Hand-over after the visit to a sheet-metal shop that makes short square tubes and closed housings.

They need a box punch for their press brake: an upper tool that makes the last bend of a tube and then lets the closed tube off. On an ordinary punch the tube ends up locked round the tool.

**Work**
- Square tubes in 1.5 mm mild steel, 45 to 140 mm outside, up to 280 mm long.
- Air bending to 90° in 12 mm V-dies ground to 86°. Allow 150 kN per metre of bend.
- About 200 tubes a shift, in a dry shop with scale and dust. Nobody will oil it daily.

**Machine**
- Ram clamp for the 20 mm centred Wila punch tang, 40 mm high. It grips in 90° grooves, 8 mm wide, in both faces, 24 mm above the seating face.
- A keeper groove in the clamp's front wall takes 5 mm round pins that stand 5 mm out, 14 mm above the seating face.
- Tools slide in from the clamp's end. Their other punches measure 220 mm from seating face to tip; ours must match within 0.1 mm.
- Neighbouring tools leave 560 mm along the ram.

**Handling**
- One person fits it, so 12 kg at most.
- Getting a tube off takes one hand, no tools and no more than 50 N. Anything that moves aside must stay where it is left.
- Operators lean on whatever sticks out: allow 200 N downward.

**Supply**
We expect 100 a year. We are a press-tool shop working in small lots, so there will be no dedicated moulds or dies, and one fitter assembles each tool at a bench.

---

**What a closed tube leaves room for**

In its last bend a square tube stands on one corner, with the punch tip in that corner. A 45 mm tube in 1.5 mm sheet is 42 mm inside, so its inner diagonal is 59.4 mm. Everything inside the tube must fit that diamond. A 140 mm tube reaches about 196 mm above the tip, below the ram's seat at 220 mm.

I rate the edge at the 150 kN/m asked. Over a 450 mm edge that is 67.5 kN, or about 34 kN at each end. The other cases are a hand leaning on the open tool with 200 N, and the tool hanging in an open clamp.

**Held at both ends, opened at one**

A horn fixed at one end would let tubes slide straight off. At 150 N/mm over 280 mm its root moment is 150 × 280²/2 = 5.9 kN m. In the section chosen below that gives about 1,100 N/mm² at the tip, far past yield. The working edge therefore needs support at both ends, and one end must let go.

A blade drawn out endways needs more than 280 mm beside the tool, and the neighbours leave too little. A blade hinged to drop would fall toward the die. I hinge it about a vertical axis, so it swings toward the operator and its weight neither opens nor shuts it.

Two separate uprights, each 70 mm wide with its own tang, hang in the clamp. A one-piece frame would fix their spacing, but it means cutting a large window out of plate. The price of two is that the operator sets the spacing. The window is 310 mm wide and 172 mm high above the blade.

**A blade that fills the diamond**

The blade is 28 mm thick and 48 mm high. With square top corners it would need a 62 mm diagonal and jam in the smallest tube. Bevels of 10 mm at 45° bring that down to 52 mm. They run from the hinge joint right to the free end, because the tube leaves that way.

Between the uprights the moment is 150 × 310²/8 = 1.8 kN m. I use 1.9, since the bearing lies a little behind the window's edges. With a second moment of area of about 136,000 mm⁴, that gives 310 N/mm² tension at the top and 360 compression at the tip. As-rolled C45 yields near those figures, so I order it quenched and tempered, with a yield of 500 N/mm².

The tip is 86° with a 1 mm radius. Its lands are 6.5 mm high, which covers the depth of a 12 mm V. Above them the flanks narrow to 82°, away from the sheet.

**A loaded blade tilts at its ends**

At full load the blade's ends turn by wL³/24EI, about 0.0065 rad. A flat foot would then meet the blade on its inner edge alone. The support's foot therefore rises 0.1 mm over its inner 20 mm. The blade's 8 mm top land bears on about that length, at roughly 210 N/mm² mean. Both faces are hardened. Unloaded, the blade passes 0.05 mm under the foot.

At the hinge, a 50 mm swivel block screwed to the blade carries the force face to face into the pivot upright. The shaft stays out of the load path: there is 0.1 mm between its flange and the blade.

**A hinge that gives way under load**

When the blade tilts, the block rocks on its inner edge and draws the shaft down by 0.0065 × 35 = 0.23 mm. A solid nut would force that into the shaft as stretch, with the highest stress in its 8 mm tail. Six disc springs in series give way instead. Each is pressed 0.16 mm, and they hold the block up with 640 N.

With the blade shut, 640 N at 34.5 mm gives 22 N m. Against it stand 7 N m of blade weight and about 9 from the detent. At a quarter turn the lever shrinks to 13.5 mm, leaving 8.6 N m against 7. Anything more goes into two bushes about 58 mm apart.

The shaft must also lean. Its lower journal stands only 5 mm in its bush. The upper one is 11.37 mm in a 12 mm bore and 0.3 mm off centre toward the blade: it bears on the blade side and has 0.6 mm free on the other. A flat-point cross screw on a flat keeps that direction.

The shaft is 42CrMo4. A hand's 200 N at the grip's end, 466 mm from the axis, plus the weight, puts 100 N m on 16 mm, about 250 N/mm².

**Shut by a ball, aligned by a plate**

A latch would need a second hand movement, so a ball plunger in the support's foot drops into a vee notch in the blade's top. The notch is 0.4 mm off centre, so the ball keeps pressing the blade against a stop plate on the support's rear face. That face and the blade's rear are level, which puts the tip in line. A 30° ramp lifts the ball as the blade closes. The notch's length lets the support stand 8 mm either way.

The handle is 20.5 mm across and lies inside the blade's outline, so tubes pass over it.

**Cut from bar, ground where it matters**

At 100 a year, uprights, block, blade and stop plate are milled from C45 bar. The tip and the faces that slide or rock are induction hardened and ground. In the blade's top and the support's foot, threads and the shaft's seat start 3 mm down, below the hard skin, and the tang roots have undercuts for the wheel. Uprights, block and blade are ground as a set, because 122 + 50 + 48 mm must make 220.

Shaft, stud, pins and the nylon grip are turned. Bushes, thrust washer, springs, washers, nut, screws and plunger are bought. The bushes are PTFE-lined and run dry.

**One fitter, from the foot upward**

1. Press the keeper pins into the tangs, then the upper and the lower bush into the pivot upright.
2. Fit plunger and stop plate to the support.
3. Stand the shaft in the blade, add the block and its two screws, run in the cross screw, then fit stud and grip.
4. Slide the shaft up into the bushes. Load washers, springs and nut through the upright's rear pocket.
5. Turn the nut three quarters past snug, 0.94 mm of travel, then tighten the cross screw.

**Check against the brief**

- **Tube sizes: met.** The smallest needs 52 mm of its 59.4 mm diagonal. The largest clears the ram by 24 mm and can be 292 mm long, or 284 with the support set 8 mm inward, before its corner strikes the support on the way out. It must sit 3 mm clear of the pivot upright.
- **150 kN/m: met in the blade by calculation,** which reaches 360 of 500 N/mm². The peak pressures on the ram seat and on the block's rocking edge are to be worked out and tested.
- **90° along a 280 mm tube: missed at full load** unless the die is packed, because the blade bows.
- **Clamp and die: met** by a 20 × 40 mm tang with 8 mm grooves 24 mm up, 5 mm pins standing 5 mm out at 14 mm, and the 86° tip.
- **220 mm within 0.1: to be tested.** Nominally it is 220 at the hinge and 219.95 once the free end seats.
- **560 mm along the ram: met,** 501 mm overall and about 504 through the quarter turn that unloading needs. Still open: the hinge turns on to 354°, so the blade can strike a neighbouring tool. It needs a stop just past the quarter turn.
- **12 kg: met,** 10 kg.
- **50 N pull: to be tested.** I estimate 32 to 43 N.
- **Stays where left: to be tested.** It relies on about 2 N m of spring friction.
- **200 N lean: met by calculation,** provided shaft and stud are ordered quenched and tempered, with a yield of at least 750 N/mm². The shaft reaches 250, the stud's 6 mm neck 200 × 51/21.2 = 480.
- **200 tubes a shift in scale and dust, without daily oiling: to be tested.** The hinge faces and springs still need grease at service.

Weak spots:
- **Bow.** The blade rises 5wL⁴/384EI = 0.63 mm at mid-span at full rating, more with the seats' give. In a 12 mm V that opens the corner by about 6° in the middle, so long tubes at full load need packing under the die. The smallest tube has room for at most 7 mm more depth, which would reduce the bow but not remove it; I keep that room so that tubes slide off freely. The model that follows is the punch alone; before release it needs a packing strip about 0.6 mm thicker at mid-span, under a die in short sections, which the shop may have to buy. Trial bends must then show 280 mm tubes at 90° from end to end.
- **Ram seat.** The shoulders are only 2.1 mm wide on each side after chamfer and undercut. The mean pressure is 113 N/mm², but it gathers toward the window. With the load on the block's inner edge, a straight-line spread gives 113 × (1 + 6 × 34.5/70) = 447, close to the yield of 500, and more if the seat's outer end lifts. Before release the peak has to be worked out with the clamp's hold, then tested; the uprights may need wider shoulders.

design.py (build123d, millimetres) builds the pieces and their assembly, and ends with product, the parts list, where each made piece names the folder of its shop programs. Its other words: bodies: what moves as one, the first standing still; joins: how the copies of a body hold; joints: a tree, each at 0 in the pose drawn; holds_by: the pair that keeps a setting, or hand, or load; stops: copies that meet at the end of a range; followers: pushed along until they touch; order: each copy with the way it comes from, and how far; show: about six seconds of the product at work; stands: false if it is held, hung or bolted down; mounted: what a wall, door or bench holds; part_of: the larger machine; carries: the load of its use; yearly: how many are made in a year; spec: the ratings, loads, sizes and flows of such a product.

FILE: design.py
"""Window punch for a press brake: two uprights and a blade that swings out of the closed profile."""
import math

from build123d import *


HEIGHT = 220  # shoulder to tip
LENGTH = 450
WIDTH = 70  # uprights, swivel block and stop plate
THICK = 28
EDGE = 0.5
RATING = 150  # N on each mm of the tip
HAND = 200  # N, a hand's full force on the grip
PITCH = {6: 1, 8: 1.25, 10: 1.5}  # ISO metric coarse threads
CLEARANCE = {6: 6.6, 10: 11, 12: 13}  # clearance holes
SKIN = 3  # no hardening goes deeper; threads and reamed seats begin under it

# Blade: the rated load across the window gives 310 N/mm2 at its top and 360 in its tip, both hardened
BLADE_H = 48
TIP_ANGLE, TIP_R = 86, 1
LAND_H = 6.5  # hardened and ground
FLANK_ANGLE = 82  # above the land the flanks fall away from the sheet
BEVEL = 10

# Tang: Wila punch, 20 x 40, centred, with a 90 degree clamping groove in each face
TANG_T, TANG_H, TANG_EDGE = 20, 40, 1
GROOVE_Z, GROOVE_W, GROOVE_R = 24, 8, 1.5
UNDERCUT, UNDERCUT_R = 0.5, 1  # at the root, for the grinding wheel and the clamp's edge
PIN_D, PIN_OUT, PIN_Z, PIN_SPACING = 5, 5, 14, 40
PIN_IN, PIN_OVER = 10, 0.02  # pressed in

# Swivel block, screwed down on the blade; its top and the upright's foot are hardened, ground and greased
BLOCK_H = 50
BOLT_D, BOLT_L, BOLT_HEAD, BOLT_SUNK, BOLT_SPACING = 6, 55, 10, 9, 36
RECESS_D, RECESS_H = 21, 4.1  # in its underside

# Pivot shaft: its flange carries the block. The arm's weight leans the shaft toward the blade, on to the upper bush;
# the loaded blade bows and tilts it 0.0065 rad the other way, 0.45 at the upper journal, which has 0.6 of room there
CROSS_D, CROSS_Z = 8, 38
CROSS_L, POINT_D, FLAT_W = 10, 5.5, 10  # the cross screw bears on a flat, and so turns the shaft to its place
SPIGOT_D, SPIGOT_PLAY, SPIGOT_L = 12, 0.02, 20
FLANGE_D, FLANGE_H = 20, 4
SHAFT_D, SHAFT_PLAY, JOURNAL_L = 16, 0.03, 6  # f7 in block and lower bush, where it is short enough to tilt
TAPER_D, TAPER_L = 12.5, 48
UPPER_D, ECCENTRIC = 12, 0.3  # the upper journal lies off centre, toward the blade
NECK_W, NECK_DEPTH, UPPER_NECK_D = 2, 0.3, 10  # run-outs for the grinding wheel
CENTRE_DEPTH = 3  # 60 degree centre holes
BUSH_D, BUSH_Z, UPPER_BUSH_D, UPPER_BUSH_Z, BUSH_L = 18, 1, 14, 57, 10  # each is pressed to a shoulder
BORE_D = 16.5  # between the bushes

# Hanger: disc springs hold the block up against the upright with 640 N, and give 0.2 as the loaded blade bows
TAIL_D, TAIL_HOLE_D, TAIL_OUT, TAIL_THREAD = 8, 10, 22.5, 14
POCKET_W, POCKET_H, POCKET_DEPTH, POCKET_R, POCKET_Z = 40, 33, 25, 7, 76  # for nut and spanner, in the rear
THRUST_D, THRUST_BORE, THRUST_T = 20, 10, 1.5
WASHER_D, WASHER_BORE, WASHER_T = 16, 8.4, 1.6
DISCS, DISC_BORE, DISC_T, DISC_FREE, DISC_PRELOAD = 6, 8.2, 0.9, 1.25, 0.16  # set by 3/4 turn of the nut
NUT_AF, NUT_H, NUT_CAP_D, NUT_CAP_H = 13, 6.8, 12.2, 2.4

FOOT_GAP = 0.05  # the unloaded blade swings clear under the foot
EASE_L, EASE_H = 20, 0.1  # the foot rises toward the window, so that the bowed blade lies flat on it

# Stop and detent
PLATE_T, PLATE_TOP = 8, 24
PLATE_H = 45
SCREW_D, SCREW_L, SCREW_HEAD, SCREW_Z, SCREW_SPACING = 6, 20, 13.44, 12, 40
PLUNGER_D, PLUNGER_L, BALL_D, BALL_STROKE = 10, 19, 6, 2
PLUNGER_SLOT, PLUNGER_SUNK = 1.6, 0.25
NOTCH_L, NOTCH_W, NOTCH_DEPTH = 16, 6, 2  # a vee along the blade: the support may stand 8 to either side
NOTCH_OFFSET = 0.4  # off centre, so the ball presses the blade to the plate
RAMP_W, RAMP_ANGLE, RIDGE = 8, 30, 0.2  # lifts the ball over a ridge into the notch as the blade closes

# Handle
HANDLE_Z = 36
COLLAR_D, COLLAR_L = 15, 6
GRIP_D, GRIP_L = 20.5, 45
STUD_D, STUD_L, RELIEF_D, RELIEF_L = 8, 20, 6, 3
KEY_AF, KEY_DEPTH, PILOT_D, PILOT_DEPTH = 4, 4, 4.1, 6  # hexagon socket in the stud's end, under the grip

PIVOT_X, SUPPORT_X = WIDTH / 2, LENGTH - WIDTH / 2
JOINT_Z, FOOT_Z = BLADE_H + BLOCK_H, BLADE_H + FOOT_GAP
PIVOT_H, SUPPORT_H = HEIGHT - JOINT_Z, HEIGHT - FOOT_Z  # foot to shoulder
APEX_Z = TIP_R - TIP_R / math.sin(math.radians(TIP_ANGLE / 2))  # where the two lands would meet
LAND_Y = (LAND_H - APEX_Z) * math.tan(math.radians(TIP_ANGLE / 2))
FLANK_Z = LAND_H + (THICK / 2 - LAND_Y) / math.tan(math.radians(FLANK_ANGLE / 2))
RAMP_H = RAMP_W / 2 * math.tan(math.radians(RAMP_ANGLE))
RAMP_Y = NOTCH_W / 2 - NOTCH_OFFSET + RIDGE + RAMP_W / 2
FLANGE_Z = RECESS_H - FLANGE_H
JOURNAL_TOP = BLOCK_H + JOURNAL_L
TAPER_TOP = JOURNAL_TOP + TAPER_L
UPPER_TOP = TAPER_TOP + NECK_W + BUSH_L
SHAFT_TOP = BLOCK_H + POCKET_Z + TAIL_OUT
SPIGOT_R, JOURNAL_R = (SPIGOT_D - SPIGOT_PLAY) / 2, (SHAFT_D - SHAFT_PLAY) / 2
UPPER_R = (UPPER_D - SHAFT_PLAY) / 2 - ECCENTRIC
FLAT_Y, FLAT_Z = CROSS_L - THICK / 2, CROSS_Z - BLADE_H
DISC_H = DISC_FREE - DISC_PRELOAD
PLATE_THREAD, BOLT_THREAD = SCREW_L - PLATE_T + 2, BOLT_L + BOLT_SUNK - BLOCK_H + 2
PLUNGER_THREAD, STUD_THREAD = PLUNGER_L + 3, STUD_L + 2
ON_BASE = (Align.CENTER, Align.CENTER, Align.MIN)
HANGING = (Align.CENTER, Align.CENTER, Align.MAX)


def tapped_hole(d, depth):
    Hole(d / 2, depth)
    Hole(round(d - PITCH[d], 1) / 2, depth + 3 * PITCH[d])


def hexagon_socket(across, depth, z=0, turn=30):
    with BuildSketch(Plane.XY.offset(z), mode=Mode.PRIVATE) as key:
        RegularPolygon(across / 2, 6, major_radius=False, rotation=turn)
    extrude(key.sketch, -depth, mode=Mode.SUBTRACT)


def make_blade():
    with BuildPart() as blade:
        with BuildSketch(Plane.YZ) as section:
            Polygon((0, APEX_Z), (LAND_Y, LAND_H), (THICK / 2, FLANK_Z), (THICK / 2, BLADE_H), (0, BLADE_H), align=None)
            mirror(about=Plane.YZ)
            fillet(section.vertices().sort_by(Axis.Y)[0], TIP_R)
        extrude(amount=LENGTH)
        with BuildSketch(Plane.YZ.offset(WIDTH)):  # bevels make room for the closing flanges
            Polygon((THICK / 2, BLADE_H - BEVEL), (THICK / 2, BLADE_H), (THICK / 2 - BEVEL, BLADE_H), align=None)
            mirror(about=Plane.YZ)
        extrude(amount=LENGTH - WIDTH, mode=Mode.SUBTRACT)
        ends = blade.edges().filter_by(lambda e: not EDGE < e.center().X < LENGTH - EDGE and e.center().Z > FLANK_Z)
        seat = blade.edges().filter_by(Axis.X).group_by(Axis.Z)[-1].group_by(Axis.X)[0]
        chamfer(ends + seat, EDGE)
        with Locations((PIVOT_X, 0, BLADE_H)):
            CounterBoreHole(SPIGOT_D / 2, CLEARANCE[SPIGOT_D] / 2, SKIN, SPIGOT_L + 2)
            with GridLocations(BOLT_SPACING, 0, 2, 1):
                tapped_hole(BOLT_D, BOLT_THREAD)
                Hole(CLEARANCE[BOLT_D] / 2, SKIN)
        with Locations(Plane((PIVOT_X, -THICK / 2, CROSS_Z), z_dir=(0, -1, 0))):
            Hole(CROSS_D / 2, THICK / 2)
        with Locations(Plane((LENGTH, 0, HANDLE_Z), z_dir=(1, 0, 0))):
            tapped_hole(STUD_D, STUD_THREAD)
        for y, width, slope in [(-NOTCH_OFFSET, NOTCH_W, 45), (RAMP_Y, RAMP_W, RAMP_ANGLE)]:
            with BuildSketch(Plane((SUPPORT_X, y, BLADE_H))):
                SlotCenterToCenter(NOTCH_L, width)
            extrude(amount=-NOTCH_DEPTH, taper=90 - slope, mode=Mode.SUBTRACT)
    return blade.part


def upright(shoulder):
    """A bar with the tang, standing on its foot."""
    with BuildPart() as bar:
        Box(WIDTH, THICK, shoulder, align=ON_BASE)
        chamfer(bar.edges() - bar.edges().filter_by(Axis.Y).group_by(Axis.Z)[-1], EDGE)
        with BuildPart(Plane.XY.offset(shoulder)) as tang:
            Box(WIDTH, TANG_T, TANG_H, align=ON_BASE)
            chamfer(tang.edges() - tang.edges().group_by(Axis.Z)[0], EDGE)
        with BuildSketch(Plane((0, 0, shoulder), x_dir=(0, 1, 0), z_dir=(1, 0, 0))) as cuts:
            with Locations((TANG_T / 2, GROOVE_Z)):
                RegularPolygon(GROOVE_W / 2, 4)
            fillet(cuts.vertices().sort_by(Axis.X)[0], GROOVE_R)
            with Locations((TANG_T / 2, TANG_H)):
                RegularPolygon(TANG_EDGE, 4)
            with Locations((TANG_T / 2 + UNDERCUT_R - UNDERCUT, UNDERCUT_R - UNDERCUT)):
                Circle(UNDERCUT_R)
            mirror(about=Plane.YZ)
        extrude(amount=WIDTH / 2, both=True, mode=Mode.SUBTRACT)
        with Locations(Plane.XZ.offset(TANG_T / 2)), Locations((0, shoulder + PIN_Z)), GridLocations(PIN_SPACING, 0, 2, 1):
            Hole(PIN_D / 2, PIN_IN + 1)
    return bar.part


def make_pivot_upright():
    with BuildPart() as bar:
        add(upright(PIVOT_H))
        with Locations(Plane.YX):
            CounterSinkHole(BUSH_D / 2, BUSH_D / 2 + EDGE, BUSH_Z + BUSH_L, 60)
            CounterBoreHole(TAIL_HOLE_D / 2, BORE_D / 2, UPPER_BUSH_Z - 1, POCKET_Z)
        with Locations(Plane.YX.offset(1 - UPPER_BUSH_Z)):
            CounterSinkHole(UPPER_BUSH_D / 2, BORE_D / 2, BUSH_L + 1, 140)
        with BuildSketch(Plane.XZ.offset(-THICK / 2)):
            with Locations((0, POCKET_Z + POCKET_H / 2)):
                RectangleRounded(POCKET_W, POCKET_H, POCKET_R)
        extrude(amount=POCKET_DEPTH, mode=Mode.SUBTRACT)
    return bar.part


def make_support_upright():
    with BuildPart() as bar:
        add(upright(SUPPORT_H))
        with BuildSketch(Plane.XZ):
            Polygon((-WIDTH / 2, 0), (EASE_L - WIDTH / 2, 0), (-WIDTH / 2, EASE_H), align=None)
        extrude(amount=THICK / 2, both=True, mode=Mode.SUBTRACT)
        with Locations(Plane.YX):
            tapped_hole(PLUNGER_D, PLUNGER_THREAD)
            Hole(CLEARANCE[PLUNGER_D] / 2, SKIN)
        with Locations(Plane((0, THICK / 2, SCREW_Z), x_dir=(1, 0, 0), z_dir=(0, 1, 0))), GridLocations(SCREW_SPACING, 0, 2, 1):
            tapped_hole(SCREW_D, PLATE_THREAD)
    return bar.part


def make_swivel_block():
    with BuildPart() as block:
        Box(WIDTH, THICK, BLOCK_H, align=ON_BASE)
        chamfer(block.edges(), EDGE)
        with Locations(Plane.YX):
            CounterBoreHole(SHAFT_D / 2, RECESS_D / 2, RECESS_H)
        with Locations((0, 0, BLOCK_H)), GridLocations(BOLT_SPACING, 0, 2, 1):
            CounterBoreHole(CLEARANCE[BOLT_D] / 2, CLEARANCE[BOLT_HEAD] / 2, BOLT_SUNK)
        chamfer(block.edges().filter_by(GeomType.CIRCLE).group_by(Axis.Z)[-1], EDGE)
    return block.part


def make_pivot_shaft():
    """z = 0 lies on the blade's top."""
    with BuildPart() as shaft:
        for r, bottom, top in [(SPIGOT_R, -SPIGOT_L, FLANGE_Z - NECK_W),
                               (SPIGOT_R - NECK_DEPTH, FLANGE_Z - NECK_W, FLANGE_Z),
                               (FLANGE_D / 2, FLANGE_Z, RECESS_H),
                               (JOURNAL_R - NECK_DEPTH, RECESS_H, RECESS_H + NECK_W),
                               (JOURNAL_R, RECESS_H + NECK_W, JOURNAL_TOP)]:
            with Locations((0, 0, bottom)):
                Cylinder(r, top - bottom, align=ON_BASE)
        with Locations((0, 0, JOURNAL_TOP)):
            Cone(JOURNAL_R, TAPER_D / 2, TAPER_L, align=ON_BASE)
        with Locations((0, 0, TAPER_TOP)):
            Cylinder(UPPER_NECK_D / 2, NECK_W, align=ON_BASE)
            Cylinder(TAIL_D / 2, SHAFT_TOP - TAPER_TOP, align=ON_BASE)
        chamfer([shaft.edges().sort_by(Axis.Z)[end] for end in (0, -1)], EDGE)
        with BuildPart(Plane.XY.offset(UPPER_TOP)):  # upper journal and its lead-in
            with Locations((ECCENTRIC, 0)):
                Cylinder(UPPER_R, BUSH_L, align=HANGING)
            Cone(UPPER_NECK_D / 2 + BUSH_L, UPPER_NECK_D / 2, BUSH_L, align=HANGING, mode=Mode.INTERSECT)
        with Locations(Plane((0, FLAT_Y, FLAT_Z), x_dir=(1, 0, 0), z_dir=(0, -1, 0))):
            Box(SPIGOT_D, FLAT_W, SPIGOT_D, align=ON_BASE, mode=Mode.SUBTRACT)
        with Locations(Plane.XY.offset(SHAFT_TOP), Plane.YX.offset(SPIGOT_L)):
            Cone(0, CENTRE_DEPTH * math.tan(math.radians(30)), CENTRE_DEPTH, align=HANGING, mode=Mode.SUBTRACT)
    return shaft.part


def make_stop_plate():
    """Lies on its stop face; y = 0 is level with the upright's foot."""
    with BuildPart() as plate:
        with Locations((0, PLATE_TOP - PLATE_H / 2)):
            Box(WIDTH, PLATE_H, PLATE_T, align=ON_BASE)
        chamfer(plate.edges().filter_by(Plane.XY), EDGE)
        with Locations((0, SCREW_Z, PLATE_T)), GridLocations(SCREW_SPACING, 0, 2, 1):
            CounterSinkHole(CLEARANCE[SCREW_D] / 2, SCREW_HEAD / 2, counter_sink_angle=90)
    return plate.part


def make_safety_pin():
    with BuildPart() as pin:
        with Locations((0, 0, -PIN_IN)):
            Cylinder((PIN_D + PIN_OVER) / 2, PIN_IN + PIN_OUT - (PIN_D + PIN_OVER) / 2, align=ON_BASE)
        chamfer(pin.edges().sort_by(Axis.Z)[0], EDGE)
        with Locations(pin.faces().sort_by(Axis.Z)[-1]):
            Sphere((PIN_D + PIN_OVER) / 2)
    return pin.part


def make_handle_stud():
    """z = 0 is the middle of the collar."""
    with BuildPart() as stud:
        Cylinder(COLLAR_D / 2, COLLAR_L / 2, align=ON_BASE)
        Cylinder(RELIEF_D / 2, COLLAR_L / 2 + RELIEF_L, align=ON_BASE)
        with Locations((0, 0, COLLAR_L / 2 + RELIEF_L)):
            Cylinder(STUD_D / 2, STUD_L - RELIEF_L, align=ON_BASE)
        chamfer(stud.edges().sort_by(Axis.Z)[-1], 2 * EDGE)
        mirror(about=Plane.XY)
        with Locations((0, 0, COLLAR_L / 2 + STUD_L)):
            Hole(PILOT_D / 2, PILOT_DEPTH)
        hexagon_socket(KEY_AF, KEY_DEPTH, COLLAR_L / 2 + STUD_L, turn=0)
    return stud.part


def grip_tangent():
    """Radius and height at which the grip's cone runs into its ball end."""
    r, centre = GRIP_D / 2, GRIP_L - GRIP_D / 2
    flare = math.asin(r / math.hypot(COLLAR_D / 2, centre)) - math.atan2(COLLAR_D / 2, centre)
    return r * math.cos(flare), centre - r * math.sin(flare)


def make_handle_grip():
    with BuildPart() as grip:
        with BuildSketch(Plane.XZ):
            with BuildLine():
                Polyline((0, GRIP_L), (0, 0), (COLLAR_D / 2, 0), grip_tangent())
                RadiusArc(grip_tangent(), (0, GRIP_L), -GRIP_D / 2)
            make_face()
        revolve(axis=Axis.Z)
        with Locations(Plane.YX):
            tapped_hole(STUD_D, STUD_THREAD)
    return grip.part


def make_cross_screw():
    with BuildPart() as screw:
        Cylinder(CROSS_D / 2, CROSS_L, align=HANGING)
        chamfer(screw.edges().sort_by(Axis.Z)[0], (CROSS_D - POINT_D) / 2)
        hexagon_socket(4, 4)
    return screw.part


def make_block_screw():
    with BuildPart() as screw:
        Cylinder(BOLT_HEAD / 2, BOLT_D, align=ON_BASE)
        Cylinder(BOLT_D / 2, BOLT_L, align=HANGING)
        hexagon_socket(5, 3.3, BOLT_D)
    return screw.part


def ring(d, bore, thickness):
    with BuildPart() as washer:
        Cylinder(d / 2, thickness, align=ON_BASE)
        Hole(bore / 2)
    return washer.part


def make_thrust_washer():
    return ring(THRUST_D, THRUST_BORE, THRUST_T)


def make_washer():
    return ring(WASHER_D, WASHER_BORE, WASHER_T)


def make_disc_spring():
    """At its fitted height, about its middle."""
    with BuildPart() as disc:
        with BuildSketch(Plane.XZ):
            Polygon((WASHER_D / 2, -DISC_H / 2), (WASHER_D / 2, DISC_T - DISC_H / 2),
                    (DISC_BORE / 2, DISC_H / 2), (DISC_BORE / 2, DISC_H / 2 - DISC_T), align=None)
        revolve(axis=Axis.Z)
    return disc.part


def make_lock_nut():
    with BuildPart() as nut:
        with BuildSketch():
            RegularPolygon(NUT_AF / 2, 6, major_radius=False, rotation=30)
        extrude(amount=NUT_H)
        Cylinder(NUT_CAP_D / 2, NUT_H + NUT_CAP_H, align=ON_BASE)
        Hole(TAIL_D / 2)
    return nut.part


def make_plate_screw():
    with BuildPart() as screw:
        Cone(SCREW_D / 2, SCREW_HEAD / 2, (SCREW_HEAD - SCREW_D) / 2, align=HANGING)
        Cylinder(SCREW_D / 2, SCREW_L, align=HANGING)
        hexagon_socket(4, 2.6)
    return screw.part


def wrapped_bush(bore, d):
    with BuildPart() as bush:
        Cylinder(d / 2, BUSH_L, align=ON_BASE)
        Hole(bore / 2)
        chamfer(bush.edges().filter_by(GeomType.CIRCLE), 0.2)
        with Locations((0, d / 2)):  # the strip's joint
            Box(0.24, d, BUSH_L, align=ON_BASE, mode=Mode.SUBTRACT)
    return bush.part


def make_bush():
    return wrapped_bush(SHAFT_D, BUSH_D)


def make_upper_bush():
    return wrapped_bush(UPPER_D, UPPER_BUSH_D)


def make_plunger_body():
    r = BALL_D / 2
    lip = 0.12 * r
    mouth = math.sqrt(r * r - (r - BALL_STROKE - lip) ** 2) + 0.02
    with BuildPart() as body:
        Cylinder(PLUNGER_D / 2, PLUNGER_L, align=HANGING)
        chamfer(body.edges().filter_by(GeomType.CIRCLE), 0.08 * PLUNGER_D)
        Hole(mouth, lip)  # rolled in, keeps the ball
        with Locations((0, 0, -lip)):
            Cylinder(r + 0.05, 0.6 * PLUNGER_L, align=HANGING, mode=Mode.SUBTRACT)  # room for the spring
        with Locations((0, 0, 0), (0, 0, -PLUNGER_L)):  # the slot in the nose drives it into its blind hole
            Box(2 * PLUNGER_D, PLUNGER_SLOT, 2 * PLUNGER_SLOT, mode=Mode.SUBTRACT)
    return body.part


def make_plunger_ball():
    with BuildPart() as ball:
        with Locations((0, 0, BALL_STROKE - BALL_D / 2)):
            Sphere(BALL_D / 2)
    return ball.part


STACK_Z = JOINT_Z + POCKET_Z + THRUST_T + WASHER_T
STACK_TOP = STACK_Z + DISCS * DISC_H
BALL_Z = BLADE_H - NOTCH_W / 2 + BALL_D / math.sqrt(2) + NOTCH_OFFSET  # on the notch's rear flank
BALL_PRESSED = BALL_Z - (FOOT_Z + PLUNGER_SUNK - BALL_STROKE + BALL_D / 2)
SWING = 354  # right round to the back of the stop plate; unloading needs a quarter turn at most

if __name__ == "__main__":
    pin, block_screw, plate_screw = make_safety_pin(), make_block_screw(), make_plate_screw()
    washer, disc = make_washer(), make_disc_spring()
    pin_xs = [x + side * PIN_SPACING / 2 for x in (PIVOT_X, SUPPORT_X) for side in (-1, 1)]
    screw_xs = [SUPPORT_X + side * SCREW_SPACING / 2 for side in (-1, 1)]
    bolt_xs = [PIVOT_X + side * BOLT_SPACING / 2 for side in (-1, 1)]
    assembly = Compound(children=[
        Location((PIVOT_X, 0, JOINT_Z)) * make_pivot_upright(),  # Pivot upright-1
        Location((SUPPORT_X, 0, FOOT_Z)) * make_support_upright(),  # Support upright-1
        *[Location((x, -TANG_T / 2, HEIGHT + PIN_Z), (90, 0, 0)) * pin for x in pin_xs],  # Safety pin
        Location((PIVOT_X, 0, JOINT_Z + BUSH_Z), (0, 0, 180)) * make_bush(),  # Bush-1
        Location((PIVOT_X, 0, JOINT_Z + UPPER_BUSH_Z)) * make_upper_bush(),  # Upper bush-1
        Location((PIVOT_X, 0, JOINT_Z + POCKET_Z)) * make_thrust_washer(),  # Thrust washer-1
        *[Location((PIVOT_X, 0, z)) * washer for z in (STACK_Z - WASHER_T, STACK_TOP)],  # Washer
        *[Location((PIVOT_X, 0, STACK_Z + (n + 0.5) * DISC_H), (180 * n, 0, 0)) * disc for n in range(DISCS)],  # Disc spring
        Location((PIVOT_X, 0, STACK_TOP + WASHER_T)) * make_lock_nut(),  # Lock nut-1
        Location((SUPPORT_X, THICK / 2, FOOT_Z), (-90, 0, 180)) * make_stop_plate(),  # Stop plate-1
        *[Location((x, THICK / 2 + PLATE_T, FOOT_Z + SCREW_Z), (-90, 0, 0)) * plate_screw for x in screw_xs],  # Plate screw
        Location((SUPPORT_X, 0, FOOT_Z + PLUNGER_SUNK), (180, 0, 0)) * make_plunger_body(),  # Plunger body-1
        Location((SUPPORT_X, 0, FOOT_Z + PLUNGER_SUNK + BALL_PRESSED), (180, 0, 0)) * make_plunger_ball(),  # Plunger ball-1
        Location((0, 0, 0)) * make_blade(),  # Blade-1
        Location((PIVOT_X, 0, BLADE_H)) * make_swivel_block(),  # Swivel block-1
        Location((PIVOT_X, 0, BLADE_H)) * make_pivot_shaft(),  # Pivot shaft-1
        *[Location((x, 0, JOINT_Z - BOLT_SUNK)) * block_screw for x in bolt_xs],  # Block screw
        Location((PIVOT_X, -THICK / 2, CROSS_Z), (90, 0, 0)) * make_cross_screw(),  # Cross screw-1
        Location((LENGTH + COLLAR_L / 2, 0, HANDLE_Z), (0, 90, 0)) * make_handle_stud(),  # Handle stud-1
        Location((LENGTH + COLLAR_L, 0, HANDLE_Z), (0, 90, 0)) * make_handle_grip(),  # Handle grip-1
    ])


def thread(male, d, start, end):
    return {"male": male, "d": d, "pitch": PITCH[d], "from": start, "to": end}


def through_pocket(copy, base):
    """In from the rear above the shaft's tail, then down it."""
    return {"put": [copy], "path": [[0, 0, BLADE_H + SHAFT_TOP + EDGE - base], [0, THICK, 0]]}


PLUNGER = "ball plunger M10 x 19, slotted at both ends, with locking patch, steel, 20 to 40 N"
LINED = {"material": "mild steel strip with sintered bronze and PTFE lining", "finish": "tin-plated steel"}
STACK = ["Washer-1", *[f"Disc spring-{n + 1}" for n in range(DISCS)], "Washer-2", "Lock nut-1"]
STACK_BASES = [STACK_Z - WASHER_T, *[STACK_Z + n * DISC_H for n in range(DISCS + 1)], STACK_TOP + WASHER_T]

product = {
    "name": "Press brake window punch with swing-out blade",
    "yearly": 100,
    "part_of": "press brake",
    "stands": False,
    "mounted": ["Pivot upright-1", "Support upright-1"],
    "pieces": {
        # "ground steel" pieces are ground on their seats only, elsewhere milled or turned bright
        # uprights, block and blade are C45+QT, ordered at 750-800 N/mm2 with a yield of 500
        "Pivot upright": {"folder": "pivot_upright", "material": "steel C45", "finish": "ground steel"},
        "Support upright": {"folder": "support_upright", "material": "steel C45", "finish": "ground steel"},
        "Swivel block": {"folder": "swivel_block", "material": "steel C45", "finish": "ground steel"},
        # the ground lands stay bright
        "Blade": {"folder": "blade", "material": "steel C45", "finish": "blackened steel",
                  "threads": [thread(False, STUD_D, [LENGTH, 0, HANDLE_Z], [LENGTH - STUD_THREAD, 0, HANDLE_Z])]},
        "Pivot shaft": {"folder": "pivot_shaft", "material": "alloy steel 42CrMo4", "finish": "ground steel",
                        "threads": [thread(True, TAIL_D, [0, 0, SHAFT_TOP - TAIL_THREAD], [0, 0, SHAFT_TOP])]},
        "Stop plate": {"folder": "stop_plate", "material": "steel C45", "finish": "ground steel"},
        "Safety pin": {"folder": "safety_pin", "material": "steel C45", "finish": "ground steel"},
        "Handle stud": {"folder": "handle_stud", "material": "alloy steel 42CrMo4", "finish": "zinc steel",
                        "threads": [thread(True, STUD_D, [0, 0, side * (COLLAR_L / 2 + RELIEF_L)],
                                           [0, 0, side * (COLLAR_L / 2 + STUD_L)]) for side in (-1, 1)]},
        "Handle grip": {"folder": "handle_grip", "material": "PA6 cast", "finish": "black plastic",
                        "threads": [thread(False, STUD_D, [0, 0, 0], [0, 0, STUD_THREAD])]},
        "Bush": {"bought": "wrapped composite bush 16 x 18 x 10", "grams": 4, **LINED},
        "Upper bush": {"bought": "wrapped composite bush 12 x 14 x 10", "grams": 3, **LINED},
        "Block screw": {"bought": "ISO4762 M6x55"},  # 12.9
        "Cross screw": {"bought": "flat point set screw ISO 4026 M8 x 10, 45H, with locking patch", "material": "alloy steel",
                        "finish": "zinc steel", "grams": 3.2,
                        "threads": [thread(True, CROSS_D, [0, 0, 0], [0, 0, (CROSS_D - POINT_D) / 2 - CROSS_L])]},
        "Thrust washer": {"bought": "composite thrust washer 10 x 20 x 1.5", "grams": 2.7, **LINED},
        "Washer": {"bought": "ISO7089 M8"},  # 300 HV
        "Disc spring": {"bought": "disc spring DIN 2093 A 16 x 8.2 x 0.9, free 1.25, fitted 1.09 at 640 N",
                        "material": "spring steel 51CrV4", "finish": "blackened steel", "grams": 1},
        "Lock nut": {"bought": "ISO7040 M8"},
        "Plate screw": {"bought": "ISO10642 M6x20"},
        "Plunger body": {"bought": PLUNGER, "material": "mild steel",
                         "finish": "blackened steel", "grams": 8.9,
                         "threads": [thread(True, PLUNGER_D, [0, 0, -PLUNGER_L], [0, 0, 0])]},
        "Plunger ball": {"bought": PLUNGER, "material": "hardened steel",
                         "finish": "hardened steel", "grams": 0.9},
    },
    "bodies": {
        "frame": ["Pivot upright-1", "Support upright-1"],  # one body only while the ram's clamp holds both
        "arm": ["Blade-1", "Swivel block-1", "Block screw-1", "Block screw-2", "Pivot shaft-1", "Cross screw-1",
                "Handle stud-1", "Handle grip-1", *STACK],
        "ball": ["Plunger ball-1"],
    },
    "joins": [
        *[[f"Safety pin-{n}", "Pivot upright-1", "press"] for n in (1, 2)],
        *[[f"Safety pin-{n}", "Support upright-1", "press"] for n in (3, 4)],
        *[[bush, "Pivot upright-1", "press"] for bush in ("Bush-1", "Upper bush-1")],
        # each "glue" is thread lock in a screwed joint, which a tool can undo
        ["Handle stud-1", "Blade-1", "glue"],
        ["Handle stud-1", "Handle grip-1", "glue"],
        *[[f"Plate screw-{n}", "Support upright-1", "glue"] for n in (1, 2)],
    ],
    "joints": [
        # the ball holds it shut; when open, 2 N m of friction from the disc springs holds it
        {"name": "swing", "type": "hinge", "on": "frame", "moves": "arm", "at": [PIVOT_X, 0, JOINT_Z], "axis": [0, 0, -1],
         "range": [0, SWING], "holds_by": ["Plunger ball-1", "Blade-1"]},
        {"name": "detent", "type": "slide", "on": "frame", "moves": "ball", "at": [SUPPORT_X, 0, BALL_Z], "axis": [0, 0, 1],
         "range": [-BALL_PRESSED, BALL_STROKE - BALL_PRESSED]},
    ],
    "stops": [{"joint": "swing", "at": at, "between": ["Blade-1", "Stop plate-1"]} for at in (0, SWING)],
    "followers": [{"joint": "detent", "between": ["Plunger ball-1", "Blade-1"], "toward": -1}],
    "order": [
        {"put": ["Pivot upright-1", "Support upright-1"]},  # each is fitted out alone; they meet in the clamp
        {"put": [f"Safety pin-{n}" for n in (1, 2, 3, 4)], "from": [0, -1, 0], "travel": 20},
        {"put": ["Upper bush-1"], "from": [0, 0, -1], "travel": 80},
        {"put": ["Bush-1"], "from": [0, 0, -1], "travel": 25},
        {"put": ["Plunger body-1", "Plunger ball-1"], "from": [0, 0, -1], "travel": 25},
        {"put": ["Stop plate-1"], "from": [0, 1, 0], "travel": 20},
        {"put": ["Plate screw-1", "Plate screw-2"], "from": [0, 1, 0], "travel": 30},
        {"group": "arm", "steps": [
            {"put": ["Blade-1"]},
            {"put": ["Pivot shaft-1"], "from": [0, 0, 1], "travel": 30},
            {"put": ["Swivel block-1"], "from": [0, 0, 1], "travel": 160},  # held flush with the blade in a vise
            {"put": ["Block screw-1", "Block screw-2"], "from": [0, 0, 1], "travel": 170},
            {"put": ["Cross screw-1"], "from": [0, -1, 0], "travel": 20},  # run on to the flat, tightened after the nut
            {"put": ["Handle stud-1"], "from": [1, 0, 0], "travel": 25},
            {"put": ["Handle grip-1"], "from": [1, 0, 0], "travel": 25},
        ]},
        {"put": ["@arm"], "from": [0, 0, -1], "travel": 110},
        through_pocket("Thrust washer-1", JOINT_Z + POCKET_Z),
        *map(through_pocket, STACK, STACK_BASES),
    ],
    "show": [{"move": {"swing": 90}, "seconds": 2.5}, {"move": {"swing": 90}, "seconds": 1}, {"move": {"swing": 0}, "seconds": 2.5}],
    "carries": [{"on": ["Blade-1"], "newtons": RATING * LENGTH, "way": [0, 0, 1]}],  # spread along the tip
    "spec": {
        "size": [LENGTH + COLLAR_L + GRIP_L, PIN_OUT + (TANG_T + THICK) / 2 + PLATE_T, HEIGHT + TANG_H],
        "grams": 10000,
        "mates": [["Pivot upright-1", "Wila punch"], ["Support upright-1", "Wila punch"]],
        "loads": [{"on": "Blade-1", "newtons": RATING * LENGTH, "way": [0, 0, 1]},
                  {"on": "Handle grip-1", "newtons": HAND, "way": [0, 0, -1]}, {"joint": "swing", "newtons": HAND}],
    },
}
